**Hand-over after the site visit: panel board with manual transfer**

The customer equips farms, workshops and small clinics that have a standby generator. They need a wall-mounted indoor panel board that feeds twenty 2-pole branch circuits from either the utility or the generator, with a manual interlock between the two mains. We supply it without breakers. Volume is 1,000 a year.

**Supply:** 230 V, 60 Hz, two lines and earth, no neutral; 200 A total, up to 32 A a branch. Fault current is 10 kA (17 kA peak), cleared within 0.1 s. Impulse level 4 kV.

**Their breakers**
- Mains: two 250 A-frame, 75 wide, 165 high, 103 deep, 127 over the handle. Handle 13 wide, over the left pole, up for on. Two M4 fixings 126 apart. M8 terminals: poles 35 apart, rows 144 apart, seats 25 in front of the mounting face.
- Branches: IEC 60715 35 mm rail, 18 per pole, 85 to 95 high (usually 90), shoulders 44 and toggles 73 from the rail's face. Terminals take a 5 x 1.5 pin, 14.25 from that face.

**Targets**
- At most 520 wide, 1,150 high and 200 off the wall, shut and locked.
- At most 28 kg without breakers, for two fitters.
- Never both mains closable, wherever the interlock is left; it must resist 80 N on a blocked handle.
- Lockable door, opening at least 95 degrees and surviving 120 N from someone leaning on its open edge.
- IP20 when shut.
- An incoming earth of 16 to 120 mm² from each source, and an earth terminal for every branch, to 6 mm².
- Installers add their own flat inner cover, which must clear all breaker cases.

**Who makes it:** an enclosure firm with sheet-metal, welding, coating and machining shops, and the usual outside suppliers of castings, mouldings, pressings, extrusions, rubber, turned parts, plating and hardware.

## Design

**Forty poles in 1,150 mm**

Twenty 2-pole branches are forty poles at 18 mm. In one column they span 39 x 18 = 702 mm. Two columns of twenty span 342 mm. With the mains above and room for cables, two columns give a cabinet 1,010 high; one column would add 360 and reach 1,370, past the limit. So I use two vertical rails, 136 apart, with a bus between them and the mains side by side on top.

A 90 mm breaker on a rail 68 from the centre line reaches out to 113. In a cabinet 460 wide, that leaves 115 mm to each side wall for wiring.

Depth follows from the inner cover. The mains' seats are 14.5 in front of the cabinet's back, so their cases end at 117.5. I put the cover's ledges at 120 and the rails' faces at 73, which brings the branch shoulders to 117. Toggles reach 146, and the inside of the door is about 150 there when its lip lies on the rim.

**Two bars and twenty crossing fingers**

One option is a separate comb for each rail. Either column may then draw most of the 200 A, so each comb needs the full section, plus heavy feeds. I prefer one pair of bars on the centre line, shared by both columns.

Each bar is 20 x 5 half-hard copper: 200 A / 100 mm² = 2 A/mm². At a 5.5 mm insulator hole it is 2.8, and at a tab's 8.4 mm terminal hole 3.4, both over a few millimetres. The bars stand 16 apart.

Twenty risers stand on the bars in turn, left and right. Each folds back over the centre line and carries a double-ended finger, so neighbouring fingers have opposite poles and any two adjacent tips feed a 2-pole breaker. A riser is 10 x 2 and carries two tips: 64 / 20 = 3.2 A/mm². Fingers are 10 wide at 18 pitch, which leaves 8 mm of air. The rail brackets have slots of 2.5 mm each way, which take breakers 85 to 95 high.

At the top, two identical links join like poles of the mains. One lies behind the bars; the other lies in front, reached by a cranked right bar and two cranked tabs. The step is 34 mm, because a 20 mm bolt with its head and washer, 25.6 long, has to enter between the links from behind.

In a fault the bars push apart: 0.2 x 17² x 397 / 36 = 637 N over the 397 mm between insulators. As a simple beam that gives 637 x 397 / 8 = 31.6 N m, about 100 MPa at a riser's holes. An insulator takes half the force 27.5 mm above its foot, 8.8 N m, or about 13 MPa in a moulded hexagon 19 across flats.

**An interlock that has no neutral place**

The handles are centred at -75.5 and +40.5 from the cabinet's centre line, with 103 mm of free space between them. A blocking bar shorter than 103 could rest there with both handles free. Mine is 118 long. It needs 15 mm of stroke to uncover a handle; with 22 it clears the free one by 3.5 at each end, while the other is covered across its width. At mid-stroke it covers 7.5 mm of each.

Two key locks would also work, but they need a lock fitted to each breaker and a key that can be copied. A slider needs nothing from the breakers but their handles.

The slider runs in front of the cases on a folded 3 mm pedestal, 38 wide in the 41 mm gap between the mains. I design for 100 N on a blocked handle. At 115 mm above the plate that is 11.5 N m, or 87 N at each foot's nut, 132 apart. The legs work hardest: with the feet taken as hinged, each bends under 50 x 0.115 = 5.8 N m, about 100 MPa in 38 x 3, where DC01 bears at least 140. Side play is 0.35 a side, 0.19 after powder coating. The knob has 0.5 in its slot, so the spacers take the push and not the knob. The stud holes in spacers and cover allow 0.25 either way, so both are set to a gauge before the nuts are tightened. A wave washer holds the slider where it is left.

**A door that stops on its own hinges**

A stay would stop the door at a generous radius, but it would cross the wiring space. I let the door's flange stop in the folds of the hinge leaves at 108.5 degrees. The price is a short lever. With 150 N on the free edge, 448 from the pins, the moment is 67 N m; the flange bears 11 mm from the pin, but the fold's curve pushes back at a slant, with a lever of only 8.3 mm, so each of three hinges sees about 67 / 0.0083 / 3 = 2.7 kN. That is why the body's leaves are 3 mm S355 and the door's are S355 stirrups tied to skin, flange and stiffener.

**Sheet, copper and moulding at 1,000 a year**

Body, end walls and door use about 1.5 m² of steel. At 1.5 mm that is 17.7 kg; 2 mm would add 5.9 and take the board from 24 to 30 kg. So the housing is 1.5 mm DC01, and thicker sheet is kept for the smaller parts that carry load. The body is punched and dimpled on a turret and bent from one blank. Other sheet parts are mostly laser cut, which needs no tooling and suits a thousand sets.

Bars, links, tabs and earth strips are copper flat, drilled in jigs. Risers and fingers run at 20,000 each a year, enough for progressive dies. Insulators are pressed in BMC over blind brass inserts, with 3 mm of resin between the two inserts. The earth lugs are sawn from an aluminium extrusion. I buy the lock, rails, studs and fasteners.

Each source gets an earth lug and a copper strip. The strips are clamped to tinned seats and posts on bare steel, and the cabinet's back joins them. Eight terminals on the left and twelve on the right make twenty.

**Order of assembly**

Studs, hinge leaves and keeper are welded to the body, and leaves and stiffener to the door; then both are masked and coated. Fingers are bolted to their risers on the bench, so that no torque passes down a riser. The chassis is built outside the cabinet: uprights, plates, insulators, bars, risers, links and tabs, then rails and interlock. It goes in on four studs. Earth parts, end walls and the door with its lock follow, then insulation and continuity tests.

**Check against the brief**

- Size: met. 460 wide, 1,017 high over the end screws, about 172 from the wall to the lock's button.
- Mass: met by estimate, 24 kg; to be weighed.
- Interlock: to be tested with the customer's breakers. The bar covers at least one handle at every place, but a closed handle must also stand in its path, within 26 mm above the mains' middle, or the bar could slide past it. The customer has yet to give the handle's travel; if it ends higher, the bar must be wider. 80 N: the bar and feet are lightly loaded, and the legs stay below yield; to be tested.
- Door: 108.5 degrees, met. Key lock, met. 120 N: to be tested; I expect first yield near 190 N, at the door's top corner on the hinge side.
- IP20: the gap along the hinge side is 5.5 mm, and 9.5 in the notches beside the hinges; to be tested.
- 200 A and 10 kA: currents and forces are sized above; temperature rise and short circuit to be tested, also on the earth path through the cabinet's back. Fault heating is open: 10 kA for 0.1 s needs 10,000 x √0.1 / 143 = 22 mm² of copper. Bars and tabs keep at least 58 at their holes, but a riser has 20, a finger 15 and a tip 7.5. These rely on the branch breakers to clear sooner, so their let-through energy must be checked before release. 4 kV: the smallest air gap is 8 mm; to be tested.
- Branch breakers 85 to 95 high: met.
- Earths: a lug for each source and twenty terminals. The sizes are met for solid and ordinary stranded copper; fine-wire conductors of 120 and 6 mm² may be too thick for the 16 and 3.5 mm bores. That isn't settled: I have to ask the customer whether they use them, and if so, both bores must grow.
- Inner cover: met. Ledges at 118 would clear the mains' cases by only 0.5 mm, which coats and bending errors may use up. At 120 they leave 120 - 117.5 = 2.5 mm over the mains' cases, and 3 over the branch shoulders. The cover needs a cut-out for the interlock, which stands in front of the ledges.

Some weak spots I accept. The bus has 46 bolted joints, each tightened against a second spanner. The door is bonded only through its hinge pins, so nothing electric may be mounted on it. The interlock suits only mains with the handle over the left pole.

**Live copper beside the transfer slider**

Until the installer fits the inner cover, the open door bares live copper, and whoever changes over to the generator has to open it. This I don't accept: the inner cover must be on before either supply is switched on, and a yellow warning label inside the door, 105 x 74, says so. The temperature rise has to be tested with that cover in place.

design.py (build123d, millimetres) builds the pieces and their assembly, and ends with product, the parts list, where each made piece names the folder of its shop programs. Its other words: bodies: what moves as one, the first standing still; joins: how the copies of a body hold; joints: a tree, each at 0 in the pose drawn; after: joints that move first; holds_by: the pair that keeps a setting, or hand, or load; flexible: thin and springy; stops: copies that meet at the end of a range; order: each copy with the way it comes from, and how far; show: about six seconds of the product at work; stands: false if it is held, hung or bolted down; mounted: what a wall, door or bench holds; carries: the load of its use; yearly: how many are made in a year; spec: the ratings, loads, sizes and flows of such a product; tools: tool points with their payload. Part 1 of 2:

FILE: design.py
"""Wall-mounted panel board: two interlocked 2-pole main positions, a finger bus and rails for 20 branches.

Pieces are built as they lie in the cabinet on its back: x to the right, y toward the top, z out of the back.
Names that end in _X, _Z and _H are places from the centre line, the underside and the back of the cabinet.
"""
from math import asin, atan2, cos, degrees, radians, sin, sqrt, tan

from build123d import *


# Cabinet
WIDTH, HEIGHT, DEPTH = 460, 1010, 130
MID_Z = HEIGHT / 2
SHEET, BEND = 1.5, 1.5  # thickness and inside radius of the folded steel
FOLD = SHEET + BEND
CHANNEL_THICK, CHANNEL_BEND = 2, 1.6  # of the door's stiffener and the uprights
RELIEF = 1.5  # notch beside a flange
SEAM = 0.3  # gap where two flanges meet
BODY_LENGTH = HEIGHT - 2 * SHEET
RIM, RETURN, END_FLANGE = 26, 15, 25
OPENING_X = WIDTH / 2 - RIM
DIMPLE_PITCH, DIMPLE_D, DIMPLE_DEPTH, WALL_HOLE = (376, 894), 18, 4, 7  # for M6 wall bolts
RETURN_H = DEPTH - RETURN
LEDGE, LEDGE_WIDTH, LEDGE_H = 47, 404, 120  # a flat dead front on the ledges passes over the branch breakers' shoulders and the mains' cases
LEDGE_HOLE, LEDGE_HOLE_PITCH, LEDGE_HOLE_Z = 6, 250, 39  # for the M5 clip nuts of a dead front
END_SCREWS = [(-217, 109), (-217, 47), (-183, 15), (0, 15), (183, 15), (217, 47), (217, 109)]  # x, h
END_PILOT, END_HOLE, END_GAP = 3.3, 5.3, 0.7  # hole and gap take up the coat and the scatter of the body's bends
KEEPER_LENGTH, KEEPER_WIDTH, KEEPER_CORNER = 110, 29, 6
KEEPER_SLOT, KEEPER_SLOT_CORNER = (90, 5), 1
KEEPER_LEAD, KEEPER_RAMP = 2.5, 8  # lead-in that draws the door shut, and its slope in degrees

# Door and hinges
DOOR_WIDTH, DOOR_HEIGHT, DOOR_DEPTH, DOOR_LIP = 458, 998, 20, 10
DOOR_FLANGE = 18  # at the hinges and both ends, where it swings past the rim
NOTCH_LENGTH, NOTCH_DEPTH, NOTCH_CORNER = 44, 4, 2  # in the flange, over the foot of each body leaf; its edge is the stop of the open door
DOOR_GAP, DOOR_SEAM = 3.5, 0.2
DOOR_H = DEPTH + DOOR_GAP + DOOR_DEPTH
DOOR_OPEN = 108.5
STIFFENER_WIDTH, STIFFENER_DEPTH, STIFFENER_LENGTH, STIFFENER_X = 25, 14, 954, -188
HINGE_X, HINGE_H, HINGE_PITCH = -219.5, 145, 420
HINGE_ZS = [MID_Z + k * HINGE_PITCH for k in (-1, 0, 1)]
DOOR_SWING = DOOR_OPEN + round(degrees(atan2(DOOR_GAP, DOOR_WIDTH / 2 - HINGE_X)), 2)  # until the lip lies on the rim
PIN_D, PIN_LENGTH, PIN_HEAD_D, PIN_HEAD = 6, 48, 8, 2.5  # the thinnest pin that the body leaf curls round
PIN_DOME, PIN_LEAD = 1.5, 0.8
HINGE_BORE, HINGE_PLAY = 6.3, 1.2  # play along the pin, before coating
LEAF_LENGTH, LEAF_THICK, LEAF_BEND = 34, 3, 4.2  # thicker than the sheet, since the open door stops on them
KNUCKLE, CURL, LEAF_WINDOW = 11, 270, 6.5  # the window ends short of the stop, where the arm is bent most
LEAF_TOE = 7  # the foot runs past the pin, to the side wall
JIG_HOLE, JIG_HOLE_PITCH, JIG_HOLE_OFFSET = END_PILOT, 22, -2  # through foot and rim, for the pins of the welding jig
EAR_THICK, EAR_BEND, EAR_R, EAR_NOSE = 2, 3, 6, 4
EAR_RIB, EAR_CORNER = 7, 1.5  # height of the rib that runs on to the stiffener, and its blend
EAR_HEIGHT = DOOR_H - SHEET - HINGE_H
EAR_SPAN = LEAF_LENGTH + HINGE_PLAY + 2 * EAR_THICK
NOTCH_EDGE = Vector(-DOOR_WIDTH / 2 - HINGE_X, DOOR_H - DOOR_FLANGE + NOTCH_DEPTH - HINGE_H)  # from the pin, with the door shut
FILM, LABEL_CORNER = 0.2, 1
DIRECTORY, DIRECTORY_AT = (105, 154), (2, 489)
RATING_LABEL, RATING_LABEL_AT = (50, 50), (175, 962)
WARNING_LABEL, WARNING_LABEL_AT = (105, 74), (2, 623)  # reads "Live parts: fit the inner cover before either supply is switched on"

# Lift-and-turn lock; heights from the door's outer face
LOCK_AT, SPINDLE_OFFSET = (162, -4), 32  # from the middle of the door, and of the lock
LOCK_BODY, LOCK_DEPTH, LOCK_PLAY, LOCK_SCREW_PITCH = (22, 92), 15, 0.4, 104
LOCK_LID, LOCK_LID_OFFSET, LOCK_LID_SINK, STAKE_D, STAKE_PITCH = (18, 24), -32, 0.6, 2.5, 7
LOCK_RIVET_D, LOCK_RIVET_PITCH, LOCK_RIVET_OFFSET, LOCK_PIN_OFFSET = 4, 14, -13, -20
LOCK_SEAM, LOCK_SEAM_OFFSET, LOCK_SEAM_PITCH, LID_PIP_OFFSETS = (18, 1), 4, 4, (-30, -41)
BEZEL, BEZEL_HEIGHT, LOCK_SCREW, LOCK_THREAD = (28, 116), 8, 5, 7
SPINDLE_D, BOSS_D, HUB_D, HUB_THICK = 12, 18, 22, 6
SPINDLE_SQUARE, CAM_SCREW, CAM_SCREW_PITCH, CAM_SCREW_ANGLE = 6, 3, 16, 50
STOP_R, STOP_DEPTH, STOP_ANGLE = 8, 2, 30  # lug that limits the spindle to a quarter turn
HANDLE_LENGTH, HANDLE_WIDTH, HANDLE_THICK, HANDLE_TANG, HANDLE_PIN = 60, 18, 6, 8, 3
HANDLE_LIFT, HANDLE_PIVOT = 30, BEZEL_HEIGHT + HANDLE_THICK / 2
BUTTON_D, BUTTON_LENGTH, BUTTON_OFFSET, BUTTON_TRAVEL = 14, 12, -37, 3
UNIT_PLAY = 0.1
CAM_THICK, CAM_GAP = 2, 1
HUB_FACE = -LOCK_DEPTH - CAM_GAP
CAM_REACH, CAM_TAIL, CAM_ARM, CAM_EDGE = 56, 51, 20, -15
CAM_HUB_ROOT, CAM_HUB_TIP, CAM_HUB = 60, 47, 35
CAM_EYE, CAM_EYES = 2, [(-47.5, CAM_EDGE + CAM_ARM / 2), (18, 14)]  # small holes in tail and hub, by which it hangs for plating
CAM_TURNED, CAM_TURN = 51, 90

# Chassis
UPRIGHT_X, UPRIGHT_Z, UPRIGHT_WIDTH, UPRIGHT_LENGTH, UPRIGHT_H = 99, 488, 25, 906, 12.5
CHASSIS_STUD_PITCH = 890
DECK_THICK, DECK_BEND = 2, 2  # bears the insulators in a short circuit
DECK_FOLD, DECK_H = DECK_THICK + DECK_BEND, UPRIGHT_H + DECK_THICK
DECK_WIDTH, DECK_FLANGE, DECK_FLANGE_LENGTH = 218, 11, 170
CROSS_ZS, CROSS_WIDTH, BRACKET_STUD_PITCH = (111, 508), 40, 20
MAIN_Z, MAIN_LENGTH, MAIN_STUD_PITCH = 728, 208, 188
# Seats for two-pole moulded-case breakers of the 250 A frame: 75 x 165, 103 deep, 127 over a handle that is 13 wide
MCCB_X, MCCB_POLE, MCCB_THREAD, MCCB_SCREW_PITCH, MCCB_TERMINAL_PITCH = 58, 35, 4, 126, 144
COLLAR = 1.7  # drawn M4 collars behind the main plate
MCB_HEIGHT, MCB_SHOULDER = 90, 44  # modular breaker: across its rail, and from the rail's face to its shoulders
MCB_PLAY, SHOULDER_PLAY = 0.5, 3  # to the root of a finger's tip, and under the dead front
BRACKET_LEG_X, BRACKET_TIP_X = 86.5, 54
BRACKET_SHIFT = 2.5  # each way, in slots under the nuts: sets a rail for breakers 85 to 95 high
BRACKET_THICK, BRACKET_BEND = 2, 1.6  # bears a hand that pushes a breaker along its finger
BRACKET_FOOT_FLANGE, BRACKET_LEG_FLANGE, BRACKET_TOP_FLANGE, FLANGE_CORNER = 8, 11, 10, 3
RAIL_WIDTH, RAIL_TROUGH, RAIL_DEPTH, RAIL_THICK, RAIL_BEND = 35, 27, 7.5, 1, 0.8  # IEC 60715 TH 35-7.5
RAIL_X, RAIL_Z, RAIL_LENGTH = 68, 309, 435  # with the brackets in the middle of their slots
RAIL_H = LEDGE_H - SHOULDER_PLAY - MCB_SHOULDER - RAIL_DEPTH
BRACKET_HEIGHT = RAIL_H - DECK_H
RAIL_SLOT, RAIL_SLOT_PITCH, RAIL_SLOTS, RAIL_SLOT_Z = (12, 4.5), 20.4, 22, 101.5

# Interlock
PEDESTAL_WIDTH, PEDESTAL_LENGTH, PEDESTAL_Z, PEDESTAL_H = 38, 104, 729, 126
PEDESTAL_THICK, PEDESTAL_BEND = 3, 2  # bears a hand that forces the blocked main
PEDESTAL_FOOT, PEDESTAL_STUD_PITCH, CHEEK_HEIGHT, CHEEK_SLANT = 30, 132, 22, 12
GUIDE, GUIDE_X, GUIDE_Z, GUIDE_THICK, GUIDE_CORNER = (58, 62), -9.5, 741, 2, 5
GUIDE_STUD_PITCH = (22, 44)
SLIDER_LENGTH, SLIDER_WIDTH, SLIDER_THICK, SLIDER_CORNER, SLIDER_TRAVEL = 118, 26, 2.5, 6, 22
SLIDER_PLAY = 0.35  # a side, before coating; less than the knob has in its slot, so that the spacers take a blocked handle's force
SPACER_LENGTH, SPACER_WIDTH, SPACER_THICK = 54, 15.5, 3
COVER_H = PEDESTAL_H + GUIDE_THICK + SPACER_THICK
KNOB_X = SLIDER_TRAVEL / 2
KNOB_D, KNOB_HEIGHT, KNOB_COLLAR_D, KNOB_COLLAR, KNOB_CHAMFER, KNOB_SLOT = 8, 13.5, 14, 2.4, 0.8, 7
KNOB_NECK_D, KNOB_SPIGOT_D, KNOB_THREAD = 6, 7.9, 4
SHIM = (8, 14, 1)  # DIN 988: bore, outside, thickness
WAVE_WASHER, WAVE_HEIGHT = (8.2, 14, 0.15), 0.75  # 1.08 high when free; the cover's coat leaves 0.6, for 25 N
KNOB_NECK, KNOB_SEAT = GUIDE_THICK + 0.4, GUIDE_THICK + SHIM[2] + WAVE_HEIGHT

# Bus
INSULATOR_FLATS, INSULATOR_HEIGHT, INSULATOR_CORNER, INSULATOR_DRAFT = 19, 25, 1.5, 1  # sized for a short circuit
INSERT_FLATS, INSERT_LENGTH, INSERT_THREAD, INSERT_GROOVE_D, INSERT_GROOVE = 8, 11, 5, 7, 2
INSERT_TAPPED, INSERT_DRILLED = 9, 10.2  # depths of the blind hole
INSERT_CORE = 4.2  # its tapping size
BAR_WIDTH, BAR_THICK, BAR_BEND = 20, 5, 5
BUS_X, BUS_END_Z, BUS_H = 18, 93, DECK_H + INSULATOR_HEIGHT
BUS_TOP_H = BUS_H + BAR_THICK
LINK_Z, CRANK = 593, 34
BUS_RAMP, BUS_KNEE = 45, 16  # degrees; from the link's bolt to the upper bend
TAB_RAMP, TAB_KNEE = 50, 16
TAB_HOLE, TAB_HOLE_Z = 8.4, MAIN_Z - MCCB_TERMINAL_PITCH / 2  # lug hole for the breaker's M8 terminal
TAB_END_Z = TAB_HOLE_Z + BAR_WIDTH / 2
FINGERS, POLE_PITCH, FINGER_Z = 20, 18, 135
FINGER_WIDTH, FINGER_THICK = 10, 1.5
FINGER_SEAT, FINGER_DIP, FINGER_RAMP, FINGER_BEND, FINGER_CORNER = 19, 9, 45, 1.5, 0.8
TIP_WIDTH, TIP_LENGTH = 5, 13.5  # comb pin for the terminal of a modular breaker
RISER_THICK, RISER_HEIGHT, RISER_RAMP, RISER_BEND = 2, 33, 30, 2.5
RISER_TOE, RISER_HEEL, RISER_BACK, RISER_TOP = 10, 9, 10, 10
TIP_ROOT_X, TIP_H = RAIL_X - MCB_HEIGHT / 2 - MCB_PLAY, BUS_TOP_H + RISER_HEIGHT + FINGER_DIP + FINGER_THICK / 2
FINGER_SPAN = 2 * (TIP_ROOT_X + TIP_LENGTH)
BUS_BOLT, BUS_BOLT_HOLE = 4, 4.1  # through bolts of risers and fingers; the close holes locate them
PEG_D, PEG_HEIGHT, PEG_HOLE, PEG_HOLE_DEPTH = 2, 1, 2.1, 1.5  # half-sheared pegs keep riser and finger from turning on their bolts
FOOT_PEG, TOP_PEG = 6.5, 5.5  # from the bolts, clear of their washers
DRILL_POINT = 0.3  # of 118 degrees, in diameters

# Earth bars
EARTH_X, EARTH_Z, EARTH_STUD_PITCH = 132, 595, 140
STRIP_WIDTH, STRIP_THICK, STRIP_END = 12, 5, 9  # over half the section of a busbar
SEAT_WIDTH, SEAT_HEIGHT, SEAT_HOLE, EARTH_POST_D = 22, 12, 8, 14  # the holes clear the weld studs' flanges
KEY_OFFSET, KEY_PIN_LENGTH, KEY_HOLE_DEPTH = 18, 20, 3.6  # an ISO 13918 UT weld pin under each lug takes the torque of its screw
STRIP_H = SHEET + SEAT_HEIGHT
STRIP_TOP_H = STRIP_H + STRIP_THICK
WAY_BAR, WAY_PITCH, WAY_END, WAY_BORE, WAY_BORE_HEIGHT = (6, 10), 6.5, 4, 3.5, 4
LONG_BAR_WAYS, SHORT_BAR_WAYS, WAY_THREAD = 8, 6, 3
WAY_SCREW_LIFT = 1.5  # a terminal screw's head stands clear of the bar, so that its tip can clamp the thinnest wire
LONG_BAR_ZS, SHORT_BAR_ZS = (EARTH_Z,), (564, 618)
LUG_WIDTH, LUG_HEIGHT, LUG_BLOCK, LUG_LENGTH, LUG_TANG, LUG_END = 26, 28, 25, 48, 5, 9
LUG_BORE, LUG_BORE_HEIGHT, LUG_SCREW, LUG_SOCKET, LUG_CORNER = 16, 14, 14, 6, 0.5
LUG_SCREW_LENGTH, LUG_POINT = 20, 8  # the coned point runs down to 1.1 over the bore's floor, which leaves 6 mm2
LUG_CONE = (LUG_SCREW - LUG_POINT) / 2
LUG_GROOVES, LUG_GROOVE_PITCH, LUG_GROOVE = 6, 3.5, (1.6, 0.5)

# Fasteners, by thread
CLEAR = {3: 3.4, 5: 5.5, 6: 6.6}
PITCH = {3: 0.5, 4: 0.7, 5: 0.8, 6: 1, 14: 2}
PAN_HEAD = {3: (5.6, 2.4), 4: (8, 3.1), 4.2: (8, 3.5), 5: (9.5, 3.7), 6: (12, 4.6)}  # ISO 7045: diameter, height
HEXAGON = {4: (7, 2.8, 3.2), 5: (8, 3.5, 4.7), 6: (10, 4, 5.2)}  # across flats, ISO 4017 head, ISO 4032 nut
WASHER = {4: (4.3, 9, 0.8), 5: (5.3, 10, 1), 6: (6.4, 12, 1.6)}  # ISO 7089: bore, outside, thickness
EARTH_WASHER = (6.4, 14, 1.6)  # BS 4320 form C, M6: as wide as the conical washer on it
SPRING_WASHER = {3: (3.1, 6.2, 0.8), 5: (5.1, 9.2, 1.2)}  # DIN 127 B
CONICAL_WASHER = {4: (4.3, 9, 1), 6: (6.4, 14, 1.5)}  # DIN 6796, 1.3 and 2 high when free; drawn pressed flat
FLANGE_NUT = {5: (11.8, 1, 5), 6: (14.2, 1.1, 6)}  # DIN 6923: flange, its edge, height
WELD_STUD_D, WELD_STUD_LENGTH = 6, 40  # ISO 13918 PT
WELD_FLANGE_D, WELD_FLANGE, WELD_NECK_D, WELD_NECK = 7.5, 1, 5.3, 2
CLINCH_STUD_D, CLINCH_STUD_LENGTH = 5, 16

ON = (Align.CENTER, Align.CENTER, Align.MIN)
UNDER = (Align.CENTER, Align.CENTER, Align.MAX)
SIDES = (-1, 1)
OVER = Rot(180, 0, 0)


def bent(points, thick=SHEET, radius=BEND):
    """Section of a bent strip: one face runs through points, and the metal lies to its left."""
    face = [Vector(p) for p in points]
    ways = [(b - a).normalized() for a, b in zip(face, face[1:])]
    lefts = [Vector(-w.Y, w.X) for w in (ways[0], *ways, ways[-1])]
    back = [p + (a + b) * (thick / (1 + a.dot(b))) for p, a, b in zip(face, lefts, lefts[1:])]
    with BuildSketch() as section:
        Polygon(*face, *reversed(back), align=None)
        for k in range(1, len(face) - 1):
            inner, outer = (back[k], face[k]) if ways[k - 1].cross(ways[k]).Z > 0 else (face[k], back[k])
            fillet(section.vertices().sort_by_distance(inner)[0], radius)
            fillet(section.vertices().sort_by_distance(outer)[0], radius + thick)
    return section.sketch


def flange(heel, inward, up, length, leg, corner=0, mitres=(0, 0), wider=0, thick=SHEET, radius=BEND):
    """A square flange with its bend. heel: the middle of its outside corner; inward: toward the sheet that carries it."""
    half, outside = length / 2 + wider, radius + thick
    with BuildPart() as fold:
        with BuildSketch(Plane.YZ):
            with Locations((outside, outside)):
                Circle(outside)
                Circle(radius, mode=Mode.SUBTRACT)
            Rectangle(outside, outside, align=Align.MIN, mode=Mode.INTERSECT)
        extrude(amount=length / 2, both=True)
        with BuildSketch(Plane.XZ) as outline:
            Polygon((-half, outside), (half, outside), (half - mitres[1], leg), (mitres[0] - half, leg), align=None)
            if corner:
                fillet(outline.vertices().group_by(Axis.Y)[-1], corner)
        extrude(amount=thick, dir=(0, 1, 0))
    return Plane(heel, x_dir=Vector(inward).cross(Vector(up)), z_dir=up) * fold.part


def sector(radius, start, angle):
    """A slice of a disc about the origin."""
    with BuildSketch() as pie:
        with BuildLine():
            arc = CenterArc((0, 0), radius, start, angle)
            Polyline(arc @ 1, (0, 0), arc @ 0)
        make_face()
    return pie.sketch


def run(rise, angle):
    """Level length of a ramp."""
    return rise / tan(radians(angle))


# ---- Cabinet

def make_body():
    """Back, sides, rims and return lips from one blank, with mitred flanges for the end walls."""
    side, end, mitre = WIDTH / 2, BODY_LENGTH / 2, END_FLANGE - FOLD
    right = [(side, 0), (side, DEPTH), (OPENING_X, DEPTH), (OPENING_X, RETURN_H)]
    low, high = FOLD + SEAM, DEPTH - FOLD - RELIEF
    with BuildPart() as body:
        extrude(Plane.XZ * bent([(-x, h) for x, h in reversed(right)] + right), amount=end, both=True)
        with GridLocations(0, BODY_LENGTH, 1, 2):
            Box(WIDTH, 2 * FOLD, DEPTH - FOLD, align=ON, mode=Mode.SUBTRACT)
        with GridLocations(WIDTH, BODY_LENGTH, 2, 2):  # corner reliefs run through the rims' bends
            Box(2 * FOLD, 2 * FOLD, DEPTH, align=ON, mode=Mode.SUBTRACT)
        for e in SIDES:
            add(flange((0, e * end, 0), (0, -e, 0), (0, 0, 1), WIDTH - 2 * low, END_FLANGE, mitres=(mitre, mitre)))
            for s in SIDES:
                add(flange((s * side, e * end, (low + high) / 2), (0, -e, 0), (-s, 0, 0), high - low, END_FLANGE,
                           mitres=(0, mitre) if s == e else (mitre, 0)))
        for level, mode in ((0, Mode.ADD), (SHEET, Mode.SUBTRACT)):  # dimples hold the back off the wall; sharp at root and crown
            with Locations((0, 0, level)), GridLocations(*DIMPLE_PITCH, 2, 2):
                Cone(DIMPLE_D / 2, DIMPLE_D / 2 + DIMPLE_DEPTH, DIMPLE_DEPTH, align=UNDER, mode=mode)
        with GridLocations(*DIMPLE_PITCH, 2, 2):
            Hole(WALL_HOLE / 2)
        with Locations(*[(HINGE_X + JIG_HOLE_OFFSET, z - MID_Z, DEPTH) for z in HINGE_ZS]), GridLocations(0, JIG_HOLE_PITCH, 1, 2):
            Hole(JIG_HOLE / 2, SHEET)
        with BuildSketch(Plane.XZ), Locations(*END_SCREWS):
            Circle(END_PILOT / 2)
        extrude(amount=end, both=True, mode=Mode.SUBTRACT)
    return body.part


def make_end_wall():
    """Closes an end of the body, and folds into a rim, a step and the ledge for a dead front."""
    rim = OPENING_X - END_GAP
    with BuildPart() as wall:
        with BuildSketch(Plane.XZ):
            RectangleRounded(WIDTH, DEPTH, FOLD, align=(Align.CENTER, Align.MIN))
            with Locations((0, DEPTH)):
                Rectangle(2 * (rim + RELIEF), 2 * FOLD + SHEET, mode=Mode.SUBTRACT)
            with Locations(*END_SCREWS):
                Circle(END_HOLE / 2, mode=Mode.SUBTRACT)
        extrude(amount=SHEET, dir=(0, 1, 0))
        extrude(Plane.YZ * bent([(LEDGE, LEDGE_H), (RIM, LEDGE_H), (RIM, DEPTH), (0, DEPTH), (0, LEDGE_H)]), amount=rim, both=True)
        with Locations((0, RIM - FOLD, 0)), GridLocations(LEDGE_WIDTH + RIM, 0, 2, 1):  # step and ledge clear the return lips
            Box(RIM, LEDGE, DEPTH, align=(Align.CENTER, Align.MIN, Align.MIN), mode=Mode.SUBTRACT)
        with Locations((0, LEDGE_HOLE_Z, LEDGE_H)), GridLocations(LEDGE_HOLE_PITCH, 0, 2, 1):
            Hole(LEDGE_HOLE / 2)
    return wall.part


def make_keeper():
    """Stands on the right return lip. The cam enters the wide lower half of its slot, and a ramp draws the door toward the rim."""
    (length, width), floor = KEEPER_SLOT, RETURN
    locked, entry = floor + width, floor + width + KEEPER_LEAD
    with BuildPart() as keeper:
        with BuildSketch() as outline:
            Rectangle(KEEPER_WIDTH, KEEPER_LENGTH, align=(Align.MIN, Align.CENTER))
            fillet(outline.vertices().group_by(Axis.X)[-1], KEEPER_CORNER)
        extrude(amount=SHEET)
        with BuildSketch() as slot:
            Polygon((floor, -length / 2), (entry, -length / 2), (entry, 0), (locked, run(KEEPER_LEAD, KEEPER_RAMP)),
                    (locked, length / 2), (floor, length / 2), align=None)
            fillet(slot.vertices(), KEEPER_SLOT_CORNER)
        extrude(amount=SHEET, mode=Mode.SUBTRACT)
    return keeper.part


def make_body_leaf():
    """Its foot lies across the left rim, and its arm folds back to two knuckles; the fold cradles the edge of the open door's flange. The pin's axis is y."""
    outside, sole = HINGE_BORE / 2 + LEAF_THICK, DEPTH - HINGE_H
    stop, level = NOTCH_EDGE.rotate(Axis.Z, DOOR_OPEN), sole + LEAF_THICK + LEAF_BEND
    centre = Vector(stop.X - sqrt(LEAF_BEND ** 2 - (stop.Y - level) ** 2), level)
    slope = asin((HINGE_BORE / 2 - LEAF_BEND) / centre.length) - atan2(centre.Y, centre.X)
    heel = (outside - sole * cos(slope)) / sin(slope)
    with BuildPart() as leaf:
        with BuildSketch(Plane.XZ):
            add(sector(outside, 90 - degrees(slope), CURL))
            Circle(HINGE_BORE / 2, mode=Mode.SUBTRACT)
            add(bent([(-LEAF_TOE, sole), (heel, sole), (outside * sin(slope), outside * cos(slope))], LEAF_THICK, LEAF_BEND))
        extrude(amount=LEAF_LENGTH / 2, both=True)
        with Locations(Rot(0, degrees(slope), 0)):
            Box(2 * LEAF_WINDOW, LEAF_LENGTH - 2 * KNUCKLE, 2 * LEAF_WINDOW, mode=Mode.SUBTRACT)
        with Locations((JIG_HOLE_OFFSET, 0, sole + LEAF_THICK)), GridLocations(0, JIG_HOLE_PITCH, 1, 2):
            Hole(JIG_HOLE / 2, LEAF_THICK)
    return leaf.part


# ---- Door

def make_door():
    """A tray with a return lip on the lock side. Its outer face is z = 0."""
    side, end = DOOR_WIDTH / 2, DOOR_HEIGHT / 2
    section = bent([(side - DOOR_LIP, -DOOR_DEPTH), (side, -DOOR_DEPTH), (side, 0), (-side, 0), (-side, -DOOR_FLANGE)])
    with BuildPart() as door:  # the corner seams are welded shut before coating, and are drawn open
        extrude(Plane.XZ * section, amount=end - SHEET - DOOR_SEAM, both=True)
        with GridLocations(0, DOOR_HEIGHT, 1, 2):
            Box(DOOR_WIDTH, 2 * FOLD, FOLD, align=UNDER, mode=Mode.SUBTRACT)
        for e in SIDES:
            add(flange((0, e * end, 0), (0, -e, 0), (0, 0, -1), DOOR_WIDTH - 2 * FOLD, DOOR_FLANGE, wider=FOLD - DOOR_SEAM))
        with BuildSketch(Plane.YZ.offset(-side)), Locations(*[(z - MID_Z, -DOOR_FLANGE) for z in HINGE_ZS]):
            RectangleRounded(NOTCH_LENGTH, 2 * NOTCH_DEPTH, NOTCH_CORNER)
        extrude(amount=SHEET, mode=Mode.SUBTRACT)
        with BuildSketch(), Locations(LOCK_AT):
            RectangleRounded(LOCK_BODY[0] + LOCK_PLAY, LOCK_BODY[1] + LOCK_PLAY, 1)
            with GridLocations(0, LOCK_SCREW_PITCH, 1, 2):
                Circle(CLEAR[5] / 2)
        extrude(amount=-SHEET, mode=Mode.SUBTRACT)
    return door.part


def channel(width, depth):
    """Section of a channel that stands on its legs."""
    return bent([(width / 2, 0), (width / 2, depth), (-width / 2, depth), (-width / 2, 0)], CHANNEL_THICK, CHANNEL_BEND)


def make_door_stiffener():
    with BuildPart() as stiffener:
        extrude(Plane.XZ * channel(STIFFENER_WIDTH, STIFFENER_DEPTH), amount=STIFFENER_LENGTH / 2, both=True)
    return stiffener.part


def make_door_leaf():
    """A stirrup with its back on the stiffener. Its ears take the pin and brace the door's flange to both sides of the stop. The pin's axis is y."""
    side, rib = EAR_SPAN / 2, EAR_HEIGHT - EAR_RIB
    tip, back = NOTCH_EDGE.X + SHEET, STIFFENER_X - STIFFENER_WIDTH / 2 - HINGE_X
    nose, nape = (EAR_R, -EAR_R), (EAR_R, rib)
    with BuildPart() as leaf:
        extrude(bent([(tip, -side), (back, -side), (back, side), (tip, side)], EAR_THICK, EAR_BEND), amount=EAR_HEIGHT, both=True)
        with BuildSketch(Plane.XZ) as outline:  # the ribs lead the moment of the stop into the stiffener
            Polygon((tip + BEND, EAR_HEIGHT), (tip, EAR_HEIGHT - BEND), (tip, -EAR_R), nose, nape, (back, rib), (back, EAR_HEIGHT), align=None)
            for corner, radius in ((nose, EAR_NOSE), (nape, EAR_CORNER)):
                fillet(outline.vertices().sort_by_distance(corner)[0], radius)
            Circle(HINGE_BORE / 2, mode=Mode.SUBTRACT)
        extrude(amount=side, both=True, mode=Mode.INTERSECT)
    return leaf.part


def make_hinge_pin():
    with BuildPart() as pin:
        Cylinder(PIN_HEAD_D / 2, PIN_HEAD, align=ON)
        fillet(pin.edges().sort_by(Axis.Z)[-1], PIN_DOME)
        Cylinder(PIN_D / 2, PIN_LENGTH, align=UNDER)
        chamfer(pin.edges().sort_by(Axis.Z)[0], PIN_LEAD)
    return pin.part


def make_lock_case():
    """Bought. The body passes through the door; the bezel lies on z = 0 and cradles the folded handle."""
    foot, top = -BEZEL[1] / 2, BEZEL_HEIGHT + HANDLE_THICK
    shoulder = SPINDLE_OFFSET - BOSS_D
    with BuildPart() as case:
        with BuildSketch():
            RectangleRounded(*BEZEL, 5)
        extrude(amount=top)
        with BuildSketch(Plane.YZ):  # low round the spindle, where the raised handle sweeps
            Polygon((foot, 0), (-foot, 0), (-foot, BEZEL_HEIGHT), (shoulder, BEZEL_HEIGHT), (shoulder - 2 * HANDLE_THICK, top),
                    (foot + HANDLE_THICK, top), (foot, BEZEL_HEIGHT), align=None)
        extrude(amount=BEZEL[0], both=True, mode=Mode.INTERSECT)
        with BuildSketch():
            RectangleRounded(*LOCK_BODY, 1.5)
        extrude(amount=-LOCK_DEPTH)
        fillet(case.edges().group_by(Axis.Z)[0], 1)
        with Locations((0, shoulder, HUB_FACE + HUB_THICK + UNIT_PLAY)):  # step for the spindle's hub
            Box(*BEZEL, HUB_THICK, align=(Align.CENTER, Align.MIN, Align.MAX), mode=Mode.SUBTRACT)
        with BuildSketch(Plane.XY.offset(-LOCK_DEPTH)):  # staked lid with two pips behind the button, two sunk rivets, and two seams beside the hub
            with Locations((0, LOCK_LID_OFFSET)):
                Rectangle(*LOCK_LID)
                with GridLocations(LOCK_LID[0], STAKE_PITCH, 2, 3):
                    Circle(STAKE_D / 2, mode=Mode.SUBTRACT)
            with Locations(*[(0, y) for y in LID_PIP_OFFSETS]):
                Circle(STAKE_D / 2, mode=Mode.SUBTRACT)
            with Locations((0, LOCK_SEAM_OFFSET)), GridLocations(0, LOCK_SEAM_PITCH, 1, 2):
                Rectangle(*LOCK_SEAM)
            with Locations((0, LOCK_RIVET_OFFSET)), GridLocations(LOCK_RIVET_PITCH, 0, 2, 1):
                Circle(LOCK_RIVET_D / 2)
        extrude(amount=LOCK_LID_SINK, mode=Mode.SUBTRACT)
        with Locations((0, LOCK_PIN_OFFSET, -LOCK_DEPTH / 2)), GridLocations(LOCK_BODY[0], 0, 2, 1):  # ends of the catch's pin
            Cylinder(HANDLE_PIN / 2, 2 * LOCK_LID_SINK, rotation=(0, 90, 0), mode=Mode.SUBTRACT)
        with Locations((0, -LOCK_BODY[1] / 2, -LOCK_DEPTH / 2)):  # end of the pin that keeps the button in
            Cylinder(HANDLE_PIN / 2, 2 * LOCK_LID_SINK, rotation=(90, 0, 0), mode=Mode.SUBTRACT)
        with Locations((0, SPINDLE_OFFSET, BEZEL_HEIGHT)):
            Box(HANDLE_WIDTH + LOCK_PLAY, 2 * (HANDLE_LENGTH + LOCK_PLAY), HANDLE_THICK, align=ON, mode=Mode.SUBTRACT)
            Hole((SPINDLE_D + UNIT_PLAY) / 2)
        extrude(Pos(0, SPINDLE_OFFSET, BEZEL_HEIGHT) * sector(STOP_R + UNIT_PLAY, -CAM_TURN, CAM_TURN + STOP_ANGLE),
                amount=STOP_DEPTH + UNIT_PLAY, dir=(0, 0, -1), mode=Mode.SUBTRACT)
        with Locations((0, BUTTON_OFFSET, top)):
            Hole((BUTTON_D + UNIT_PLAY) / 2, BUTTON_LENGTH)
        with GridLocations(0, LOCK_SCREW_PITCH, 1, 2):
            Cylinder(LOCK_SCREW / 2, LOCK_THREAD, align=ON, mode=Mode.SUBTRACT)
    return case.part


CAM_SCREWS = [Vector(s * CAM_SCREW_PITCH / 2, 0).rotate(Axis.Z, CAM_SCREW_ANGLE) for s in SIDES]


def make_lock_spindle():
    """Bought. Its forked boss carries the handle; the cam is screwed to its hub and driven by its square"""
    heel = HANDLE_THICK / 2 * (cos(radians(HANDLE_LIFT)) + sin(radians(HANDLE_LIFT)))  # the raised handle's heel meets the fork's floor
    with BuildPart() as spindle:
        with Locations((0, 0, BEZEL_HEIGHT)):
            Cylinder(BOSS_D / 2, HANDLE_THICK + 1, align=ON)
            chamfer(spindle.edges().sort_by(Axis.Z)[-1], 1)
            Cylinder(SPINDLE_D / 2, BEZEL_HEIGHT - HUB_FACE, align=UNDER)
        extrude(Pos(0, 0, BEZEL_HEIGHT) * sector(STOP_R, 0, STOP_ANGLE), amount=STOP_DEPTH, dir=(0, 0, -1))
        with Locations((0, 0, HUB_FACE)):
            Cylinder(HUB_D / 2, HUB_THICK, align=ON)
            Box(SPINDLE_SQUARE, SPINDLE_SQUARE, CAM_THICK - LOCK_PLAY, align=UNDER)
            with Locations(*CAM_SCREWS):
                Cylinder(CAM_SCREW / 2, HUB_THICK, align=ON, mode=Mode.SUBTRACT)
        with Locations((0, 0, HANDLE_PIVOT - heel)):
            Box(HANDLE_TANG + UNIT_PLAY, 2 * BOSS_D, 2 * HANDLE_THICK, align=ON, mode=Mode.SUBTRACT)
        with Locations((0, 0, HANDLE_PIVOT)):
            Cylinder(HANDLE_PIN / 2, SPINDLE_D, rotation=(0, 90, 0))
    return spindle.part


def make_lock_handle():
    """Bought. It turns on the spindle's cross pin, which is x"""
    with BuildPart() as handle:
        with BuildSketch():
            with Locations((0, -HANDLE_LENGTH)):
                RectangleRounded(HANDLE_WIDTH, HANDLE_LENGTH - SPINDLE_D, 2, align=(Align.CENTER, Align.MIN))
            with Locations((0, HANDLE_THICK / 2)):
                Rectangle(HANDLE_TANG, BOSS_D, align=(Align.CENTER, Align.MAX))
        extrude(amount=HANDLE_THICK / 2, both=True)
        chamfer(handle.edges().group_by(Axis.Z)[-1], 0.8)
        with Locations(Rot(0, 90, 0)):
            Hole((HANDLE_PIN + UNIT_PLAY) / 2)
    return handle.part


def make_lock_button():
    """Bought. The keyed button that lets the handle spring out"""
    with BuildPart() as button:
        Cylinder(BUTTON_D / 2, BUTTON_LENGTH, align=UNDER)
        chamfer(button.edges().sort_by(Axis.Z)[-1], 0.8)
        Box(1.6, BUTTON_D / 2, BUTTON_LENGTH - 2, align=UNDER, mode=Mode.SUBTRACT)
    return button.part


def make_cam():
    """Locked, its long arm points to +x."""
    step, hub = CAM_EDGE + CAM_ARM, CAM_EDGE + CAM_HUB
    with BuildPart() as cam:
        with BuildSketch() as outline:
            Polygon((-CAM_TAIL, CAM_EDGE), (CAM_REACH, CAM_EDGE), (CAM_REACH, step), (CAM_HUB_ROOT / 2, step), (CAM_HUB_TIP / 2, hub),
                    (-CAM_HUB_TIP / 2, hub), (-CAM_HUB_ROOT / 2, step), (-CAM_TAIL, step), align=None)
            fillet(outline.vertices().filter_by_position(Axis.X, -CAM_HUB_ROOT / 2, CAM_REACH), 1.5)
            fillet(outline.vertices().group_by(Axis.X)[0], CAM_ARM / 2 - 0.5)
            Rectangle(SPINDLE_SQUARE + 2 * UNIT_PLAY, SPINDLE_SQUARE + 2 * UNIT_PLAY, mode=Mode.SUBTRACT)
            with Locations(*CAM_SCREWS):
                Circle(CLEAR[CAM_SCREW] / 2, mode=Mode.SUBTRACT)
            with Locations(*CAM_EYES):
                Circle(CAM_EYE / 2, mode=Mode.SUBTRACT)
        extrude(amount=CAM_THICK)
    return cam.part


def label(size):
    with BuildPart() as film:
        with BuildSketch():
            RectangleRounded(*size, LABEL_CORNER)
        extrude(amount=FILM)
    return film.part


def make_directory():
    return label(DIRECTORY)


def make_rating_label():
    return label(RATING_LABEL)


def make_warning_label():
    return label(WARNING_LABEL)


# ---- Chassis

CHASSIS_STUD_ZS = [UPRIGHT_Z + e * CHASSIS_STUD_PITCH / 2 for e in SIDES]
BRACKET_STUD_ZS = [z + e * BRACKET_STUD_PITCH / 2 for z in CROSS_ZS for e in SIDES]
MAIN_STUD_ZS = [MAIN_Z + e * MAIN_STUD_PITCH / 2 for e in SIDES]
PEDESTAL_STUD_ZS = [PEDESTAL_Z + e * PEDESTAL_STUD_PITCH / 2 for e in SIDES]


def make_upright():
    with BuildPart() as upright:
        extrude(Plane.XZ * channel(UPRIGHT_WIDTH, UPRIGHT_H - SHEET), amount=UPRIGHT_LENGTH / 2, both=True)
        with Locations(*[(0, z - UPRIGHT_Z) for z in CHASSIS_STUD_ZS]):
            Hole(WALL_HOLE / 2)
        with Locations(*[(0, z - UPRIGHT_Z) for z in BRACKET_STUD_ZS + MAIN_STUD_ZS]):
            Hole(CLINCH_STUD_D / 2)
    return upright.part


def deck(length, stud_pitch):
    """A plate across the uprights, stiffened by two flanges that drop between them."""
    with BuildPart() as plate:
        with BuildSketch():
            Rectangle(DECK_WIDTH, length)
            with GridLocations(0, length, 1, 2):
                Rectangle(DECK_FLANGE_LENGTH, 2 * DECK_FOLD, mode=Mode.SUBTRACT)
            with GridLocations(DECK_FLANGE_LENGTH + DECK_THICK, length, 2, 2):  # bend reliefs
                Rectangle(DECK_THICK, 2 * DECK_FOLD + DECK_THICK, mode=Mode.SUBTRACT)
            with GridLocations(2 * UPRIGHT_X, stud_pitch, 2, 2):
                Circle(CLEAR[5] / 2, mode=Mode.SUBTRACT)
        extrude(amount=DECK_THICK)
        for e in SIDES:
            add(flange((0, e * length / 2, DECK_THICK), (0, -e, 0), (0, 0, -1), DECK_FLANGE_LENGTH, DECK_FLANGE, thick=DECK_THICK, radius=DECK_BEND))
    return plate.part


def make_cross_bar():
    with BuildPart() as bar:
        add(deck(CROSS_WIDTH, BRACKET_STUD_PITCH))
        with GridLocations(BUS_X, 0, 3, 1):  # the middle hole stays empty on a two-pole bus
            Hole(CLEAR[5] / 2)
    return bar.part


def make_main_plate():
    """Carries the two main breakers, each on two M4 screws, and the pedestal between them."""
    with BuildPart() as plate:
        add(deck(MAIN_LENGTH, MAIN_STUD_PITCH))
        with GridLocations(2 * MCCB_X, MCCB_SCREW_PITCH, 2, 2):
            Cylinder((MCCB_THREAD + DECK_THICK) / 2, COLLAR, align=UNDER)
            Hole(MCCB_THREAD / 2)
        with Locations(*[(0, z - MAIN_Z) for z in PEDESTAL_STUD_ZS]):
            Hole(CLINCH_STUD_D / 2)
    return plate.part


def make_rail_bracket():
    """A Z with flanges along foot, leg and top. The origin lies between the foot's slots, and the top points to -x."""
    thick, radius = BRACKET_THICK, BRACKET_BEND
    toe, leg, tip = DECK_WIDTH / 2 - UPRIGHT_X, BRACKET_LEG_X - thick - UPRIGHT_X, BRACKET_TIP_X - UPRIGHT_X
    side, under, fold = CROSS_WIDTH / 2, BRACKET_HEIGHT - thick, thick + radius
    foot_from, top_to = leg + fold + RELIEF, leg - radius - RELIEF
    leg_from, leg_to = BRACKET_FOOT_FLANGE + RELIEF, BRACKET_HEIGHT - fold - RELIEF
    folded = {"corner": FLANGE_CORNER, "thick": thick, "radius": radius}
    with BuildPart() as bracket:
        extrude(Plane.XZ * bent([(tip, under), (leg, under), (leg, 0), (toe, 0)], thick, radius), amount=side - fold, both=True)
        for e in SIDES:
            y, inward = e * side, (0, -e, 0)
            add(flange(((foot_from + toe) / 2, y, 0), inward, (0, 0, 1), toe - foot_from, BRACKET_FOOT_FLANGE, **folded))
            add(flange((leg, y, (leg_from + leg_to) / 2), inward, (1, 0, 0), leg_to - leg_from, BRACKET_LEG_FLANGE, **folded))
            add(flange(((tip + top_to) / 2, y, BRACKET_HEIGHT), inward, (0, 0, -1), top_to - tip, BRACKET_TOP_FLANGE, **folded))
        with BuildSketch(), GridLocations(0, BRACKET_STUD_PITCH, 1, 2):
            SlotCenterToCenter(2 * BRACKET_SHIFT, CLEAR[5])
        extrude(amount=thick, mode=Mode.SUBTRACT)
        with Locations((RAIL_X - UPRIGHT_X, 0)):
            Hole(CLINCH_STUD_D / 2)
    return bracket.part


def make_din_rail():
    """Bought: roll-formed and slotted, cut to length and pierced for the two studs."""
    lip = RAIL_DEPTH - RAIL_THICK
    right = [(RAIL_TROUGH / 2, 0), (RAIL_TROUGH / 2, lip), (RAIL_WIDTH / 2, lip)]
    with BuildPart() as rail:
        extrude(Plane.XZ * bent([(-x, h) for x, h in reversed(right)] + right, RAIL_THICK, RAIL_BEND), amount=RAIL_LENGTH / 2, both=True)
        with BuildSketch():
            with Locations(*[(0, RAIL_SLOT_Z - RAIL_Z + k * RAIL_SLOT_PITCH) for k in range(RAIL_SLOTS)]):
                SlotOverall(*RAIL_SLOT, rotation=90)
            with Locations(*[(0, z - RAIL_Z) for z in CROSS_ZS]):
                Circle(CLEAR[5] / 2)
        extrude(amount=RAIL_THICK, mode=Mode.SUBTRACT)
    return rail.part


# ---- Interlock

def make_pedestal():
    """A tall hat between the mains that lifts the slider to their handles; each foot has two cheeks."""
    thick, leg, top, side = PEDESTAL_THICK, PEDESTAL_LENGTH / 2, PEDESTAL_H - DECK_H, PEDESTAL_WIDTH / 2
    toe, cheek_from = leg + PEDESTAL_FOOT, leg + PEDESTAL_BEND + thick
    upper = [(leg - thick, top - thick), (leg - thick, 0), (toe, 0)]
    with BuildPart() as pedestal:
        extrude(Plane.YZ * bent([(-y, h) for y, h in reversed(upper)] + upper, thick, PEDESTAL_BEND), amount=side, both=True)
        with GridLocations(PEDESTAL_WIDTH, 2 * toe, 2, 2):
            Box(2 * (PEDESTAL_BEND + thick), 2 * (PEDESTAL_FOOT - PEDESTAL_BEND), thick, align=ON, mode=Mode.SUBTRACT)
        for e in SIDES:
            for s in SIDES:
                add(flange((s * side, e * (cheek_from + toe) / 2, 0), (-s, 0, 0), (0, 0, 1), toe - cheek_from, CHEEK_HEIGHT, FLANGE_CORNER,
                           mitres=(CHEEK_SLANT, 0) if s != e else (0, CHEEK_SLANT), thick=thick, radius=PEDESTAL_BEND))
        with GridLocations(0, PEDESTAL_STUD_PITCH, 1, 2):
            Hole(CLEAR[5] / 2)
        with Locations((0, GUIDE_Z - PEDESTAL_Z, top)), GridLocations(*GUIDE_STUD_PITCH, 2, 2):
            Hole(CLINCH_STUD_D / 2)
    return pedestal.part


def make_guide_plate():
    with BuildPart() as plate:
        with BuildSketch():
            with Locations((GUIDE_X, 0)):
                RectangleRounded(*GUIDE, GUIDE_CORNER)
            with GridLocations(*GUIDE_STUD_PITCH, 2, 2):
                Circle(CLEAR[5] / 2, mode=Mode.SUBTRACT)
        extrude(amount=GUIDE_THICK)
    return plate.part


def make_guide_cover():
    """The ends of its slot stop the knob."""
    with BuildPart() as cover:
        add(make_guide_plate())
        with BuildSketch():
            SlotOverall(SLIDER_TRAVEL + KNOB_NECK_D, KNOB_SLOT)
        extrude(amount=GUIDE_THICK, mode=Mode.SUBTRACT)
    return cover.part


def make_guide_spacer():
    """Guides an edge of the slider and keeps the nuts from clamping it"""
    with BuildPart() as spacer:
        with BuildSketch():
            with Locations((GUIDE_X, SLIDER_WIDTH / 2 + SLIDER_PLAY - GUIDE_STUD_PITCH[1] / 2)):
                RectangleRounded(SPACER_LENGTH, SPACER_WIDTH, FLANGE_CORNER, align=(Align.CENTER, Align.MIN))
            with GridLocations(GUIDE_STUD_PITCH[0], 0, 2, 1):
                Circle(CLEAR[5] / 2, mode=Mode.SUBTRACT)
        extrude(amount=SPACER_THICK / 2, both=True)
    return spacer.part


def make_slider():
    """The origin is the knob's stud. The bar lies to the left of it, for two-pole mains that have their handle over the left pole."""
    with BuildPart() as slider:
        with BuildSketch():
            with Locations((-MCCB_POLE / 2, 0)):
                RectangleRounded(SLIDER_LENGTH, SLIDER_WIDTH, SLIDER_CORNER)
            Circle(KNOB_THREAD / 2, mode=Mode.SUBTRACT)
        extrude(amount=SLIDER_THICK)
    return slider.part


def make_knob():
    """Screws onto the slider's stud, with thread-locker, until its neck seats; the collar then presses wave washer and shim onto the cover."""
    with BuildPart() as knob:
        with Locations((0, 0, KNOB_SEAT)):
            Cylinder(KNOB_COLLAR_D / 2, KNOB_COLLAR, align=ON)
            chamfer(knob.edges().sort_by(Axis.Z)[-1], KNOB_CHAMFER)
            Cylinder(KNOB_D / 2, KNOB_HEIGHT - KNOB_SEAT, align=ON)
            chamfer(knob.edges().sort_by(Axis.Z)[-1], KNOB_CHAMFER)
            Cylinder(KNOB_SPIGOT_D / 2, KNOB_SEAT - KNOB_NECK, align=UNDER)
        Cylinder(KNOB_NECK_D / 2, KNOB_NECK, align=ON)
        Hole(KNOB_THREAD / 2)
    return knob.part


# ---- Bus

def make_insert():
    """A grooved hexagon, so that it neither turns nor pulls out of the insulator. Its closed end keeps the resin out of the thread"""
    with BuildPart() as insert:
        with BuildSketch():
            RegularPolygon(INSERT_FLATS / 2, 6, major_radius=False)
        extrude(amount=INSERT_LENGTH)
        with BuildSketch(Plane.XZ), Locations((INSERT_GROOVE_D / 2, INSERT_LENGTH / 2)):
            Rectangle(INSERT_FLATS, INSERT_GROOVE, align=(Align.MIN, Align.CENTER))
        revolve(axis=Axis.Z, mode=Mode.SUBTRACT)
        Cylinder(INSERT_CORE / 2, INSERT_DRILLED, align=ON, mode=Mode.SUBTRACT)
        Cylinder(INSERT_THREAD / 2, INSERT_TAPPED, align=ON, mode=Mode.SUBTRACT)
    return insert.part


INSERT_PLACES = [end * Pos(0, 0, -INSULATOR_HEIGHT / 2) for end in (Location(), OVER)]


def post_body():
    """The outside of an insulator, drafted both ways from its middle."""
    with BuildPart() as body:
        with BuildSketch():
            RegularPolygon(INSULATOR_FLATS / 2, 6, major_radius=False)
        extrude(amount=INSULATOR_HEIGHT / 2, taper=INSULATOR_DRAFT)
        fillet(body.edges().group_by(Axis.Z)[1], INSULATOR_CORNER)
        mirror(about=Plane.XY)
    return body.part


def make_insulator():
    """A hexagonal post with a blind M5 insert in each end and solid resin between them"""
    body, insert = post_body(), make_insert()
    with BuildPart() as post:
        add(body)
        with Locations(*INSERT_PLACES):
            add(insert, mode=Mode.SUBTRACT)
            Cylinder(INSERT_THREAD / 2, INSERT_DRILLED, align=ON, mode=Mode.SUBTRACT)
    return post.part


FINGER_ZS = [FINGER_Z + k * POLE_PITCH for k in range(FINGERS)]
FINGER_SIDES = [(-1) ** k for k in range(FINGERS)]  # the lowest stands on the right bar
# The backs of the cranked bars, from the link's bolt
RIGHT_BUSBAR_PATH = [(BUS_END_Z - LINK_Z, 0), (-BUS_KNEE - run(CRANK, BUS_RAMP), 0), (-BUS_KNEE, CRANK), (BAR_WIDTH / 2, CRANK)]
CRANKED_TAB_PATH = [(-BAR_WIDTH / 2, CRANK), (TAB_KNEE, CRANK), (TAB_KNEE + run(CRANK, TAB_RAMP), 0), (TAB_END_Z - LINK_Z, 0)]


def riser_places(side, offset=0):
    """On the busbar of that side, from the link's bolt; offset is away from the cabinet's centre line."""
    return [(side * offset, z - LINK_Z, BAR_THICK) for z, s in zip(FINGER_ZS, FINGER_SIDES) if s == side]

def busbar(path, side):
    """With holes for link, insulators, and the risers' bolts and pegs."""
    with BuildPart() as bar:
        extrude(Plane.YZ * bent(path, BAR_THICK, BAR_BEND), amount=BAR_WIDTH / 2, both=True)
        Hole(CLEAR[6] / 2)
        with Locations(*[(0, z - LINK_Z) for z in CROSS_ZS]):
            Hole(CLEAR[5] / 2)
        with Locations(*riser_places(side)):
            Hole(BUS_BOLT_HOLE / 2)
        with Locations(*riser_places(side, FOOT_PEG)):
            Hole(PEG_HOLE / 2, PEG_HOLE_DEPTH)
            with Locations((0, 0, -PEG_HOLE_DEPTH)):
                Cone(0, PEG_HOLE / 2, DRILL_POINT * PEG_HOLE, align=UNDER, mode=Mode.SUBTRACT)
    return bar.part


def make_left_busbar():
    return busbar([(BUS_END_Z - LINK_Z, 0), (BAR_WIDTH / 2, 0)], -1)


def make_right_busbar():
    """Its top end is cranked forward, over the rear link."""
    return busbar(RIGHT_BUSBAR_PATH, 1)


def make_link():
    """Joins like poles of the two mains to their busbar."""
    with BuildPart() as link:
        with BuildSketch():
            Rectangle(2 * MCCB_X + BAR_WIDTH, BAR_WIDTH)
            with Locations((-MCCB_X, 0), (BUS_X - MCCB_POLE / 2, 0), (MCCB_X, 0)):
                Circle(CLEAR[6] / 2, mode=Mode.SUBTRACT)
        extrude(amount=BAR_THICK)
    return link.part


def tab(path):
    """From a link's bolt, at the origin, to a terminal of a main breaker."""
    with BuildPart() as strap:
        extrude(Plane.YZ * bent(path, BAR_THICK, BAR_BEND), amount=BAR_WIDTH / 2, both=True)
        Hole(CLEAR[6] / 2)
        with Locations((0, TAB_HOLE_Z - LINK_Z)):
            Hole(TAB_HOLE / 2)
    return strap.part


def make_flat_tab():
    return tab([(-BAR_WIDTH / 2, 0), (TAB_END_Z - LINK_Z, 0)])


def make_cranked_tab():
    return tab(CRANKED_TAB_PATH)


def make_riser():
    """From its foot on a busbar it climbs clear of the other bar and folds back under the finger, on the centre line."""
    heel = BUS_X - RISER_HEEL
    path = [(RISER_TOP, RISER_HEIGHT), (-RISER_BACK, RISER_HEIGHT), (-RISER_BACK, (heel + RISER_BACK) * tan(radians(RISER_RAMP))),
            (heel, 0), (BUS_X + RISER_TOE, 0)]
    with BuildPart() as riser:
        extrude(Plane.XZ * bent(path, RISER_THICK, RISER_BEND), amount=FINGER_WIDTH / 2, both=True)
        with Locations((0, 0, RISER_HEIGHT), (BUS_X, 0, RISER_THICK)):
            Hole(BUS_BOLT_HOLE / 2, RISER_THICK)
        with Locations(Pos(TOP_PEG, 0, RISER_HEIGHT), Pos(BUS_X + FOOT_PEG, 0, 0) * OVER):
            Cylinder(PEG_D / 2, PEG_HEIGHT, align=ON)
            with Locations((0, 0, -RISER_THICK)):
                Cylinder(PEG_D / 2, PEG_HEIGHT, align=ON, mode=Mode.SUBTRACT)
    return riser.part


def make_finger():
    """Feeds one pole on each rail."""
    right = [(FINGER_SEAT / 2, 0), (FINGER_SEAT / 2 + run(FINGER_DIP, FINGER_RAMP), FINGER_DIP), (FINGER_SPAN, FINGER_DIP)]
    with BuildPart() as finger:
        extrude(Plane.XZ * bent([(-x, h) for x, h in reversed(right)] + right, FINGER_THICK, FINGER_BEND), amount=FINGER_WIDTH, both=True)
        with BuildSketch() as outline:
            Rectangle(2 * TIP_ROOT_X, FINGER_WIDTH)
            SlotOverall(FINGER_SPAN, TIP_WIDTH)
            fillet(outline.vertices().filter_by_position(Axis.X, -TIP_ROOT_X - FINGER_CORNER, TIP_ROOT_X + FINGER_CORNER), FINGER_CORNER)
            Circle(BUS_BOLT_HOLE / 2, mode=Mode.SUBTRACT)
            with Locations((TOP_PEG, 0)):
                Circle(PEG_HOLE / 2, mode=Mode.SUBTRACT)
        extrude(amount=2 * FINGER_DIP, mode=Mode.INTERSECT)
    return finger.part


# ---- Earth bars

def make_lug_seat():
    """Lies on bare steel under strip and lug. It carries the fault current and the cable's leverage into the back"""
    with BuildPart() as seat:
        Box(SEAT_WIDTH, KEY_OFFSET + 2 * STRIP_END, SEAT_HEIGHT, align=ON)
        with GridLocations(0, KEY_OFFSET, 1, 2):
            Hole(SEAT_HOLE / 2)
    return seat.part


def make_earth_post():
    """Stands on bare steel under the upper end of a strip"""
    with BuildPart() as post:
        Cylinder(EARTH_POST_D / 2, SEAT_HEIGHT, align=ON)
        Hole(SEAT_HOLE / 2)
    return post.part


def earth_strip(bar_zs):
    with BuildPart() as strip:
        with BuildSketch():
            with Locations((0, -KEY_OFFSET / 2)):
                Rectangle(STRIP_WIDTH, EARTH_STUD_PITCH + KEY_OFFSET + 2 * STRIP_END)
            with Locations(*[(0, e * EARTH_STUD_PITCH / 2) for e in SIDES], (0, -EARTH_STUD_PITCH / 2 - KEY_OFFSET)):
                Circle(CLEAR[6] / 2, mode=Mode.SUBTRACT)
            with Locations(*[(0, z - EARTH_Z) for z in bar_zs]):
                Circle(WAY_THREAD / 2, mode=Mode.SUBTRACT)
        extrude(amount=STRIP_THICK)
    return strip.part


def make_left_earth_strip():
    return earth_strip(LONG_BAR_ZS)


def make_right_earth_strip():
    return earth_strip(SHORT_BAR_ZS)


def ways(count):
    """Places of the terminals to both sides of a bar's fixing screw."""
    return [k * WAY_PITCH for k in range(-count // 2, count // 2 + 1) if k]


def earth_bar(count):
    width, height = WAY_BAR
    with BuildPart() as bar:
        Box(width, count * WAY_PITCH + 2 * WAY_END, height, align=ON)
        Hole(CLEAR[WAY_THREAD] / 2)
        with Locations(*[(0, y, WAY_BORE_HEIGHT) for y in ways(count)]):
            Cylinder(WAY_BORE / 2, width, rotation=(0, 90, 0), mode=Mode.SUBTRACT)
            Cylinder(WAY_THREAD / 2, height, align=ON, mode=Mode.SUBTRACT)
    return bar.part


def make_long_earth_bar():
    return earth_bar(LONG_BAR_WAYS)


def make_short_earth_bar():
    return earth_bar(SHORT_BAR_WAYS)


LUG_MOUTH = LUG_END - LUG_LENGTH
LUG_BACK, LUG_SCREW_OFFSET = LUG_MOUTH + LUG_BLOCK, LUG_MOUTH + LUG_BLOCK / 2
LUG_RIBBING = [(LUG_END - k * LUG_GROOVE_PITCH + flank * LUG_GROOVE[0] / 2, LUG_TANG if flank else LUG_TANG - LUG_GROOVE[1])
               for k in range(1, LUG_GROOVES + 1) for flank in (1, 0, -1)]
LUG_SECTION = [(LUG_MOUTH, 0), (LUG_END, 0), (LUG_END, LUG_TANG), *LUG_RIBBING, (LUG_BACK, LUG_TANG), (LUG_BACK, LUG_HEIGHT), (LUG_MOUTH, LUG_HEIGHT)]
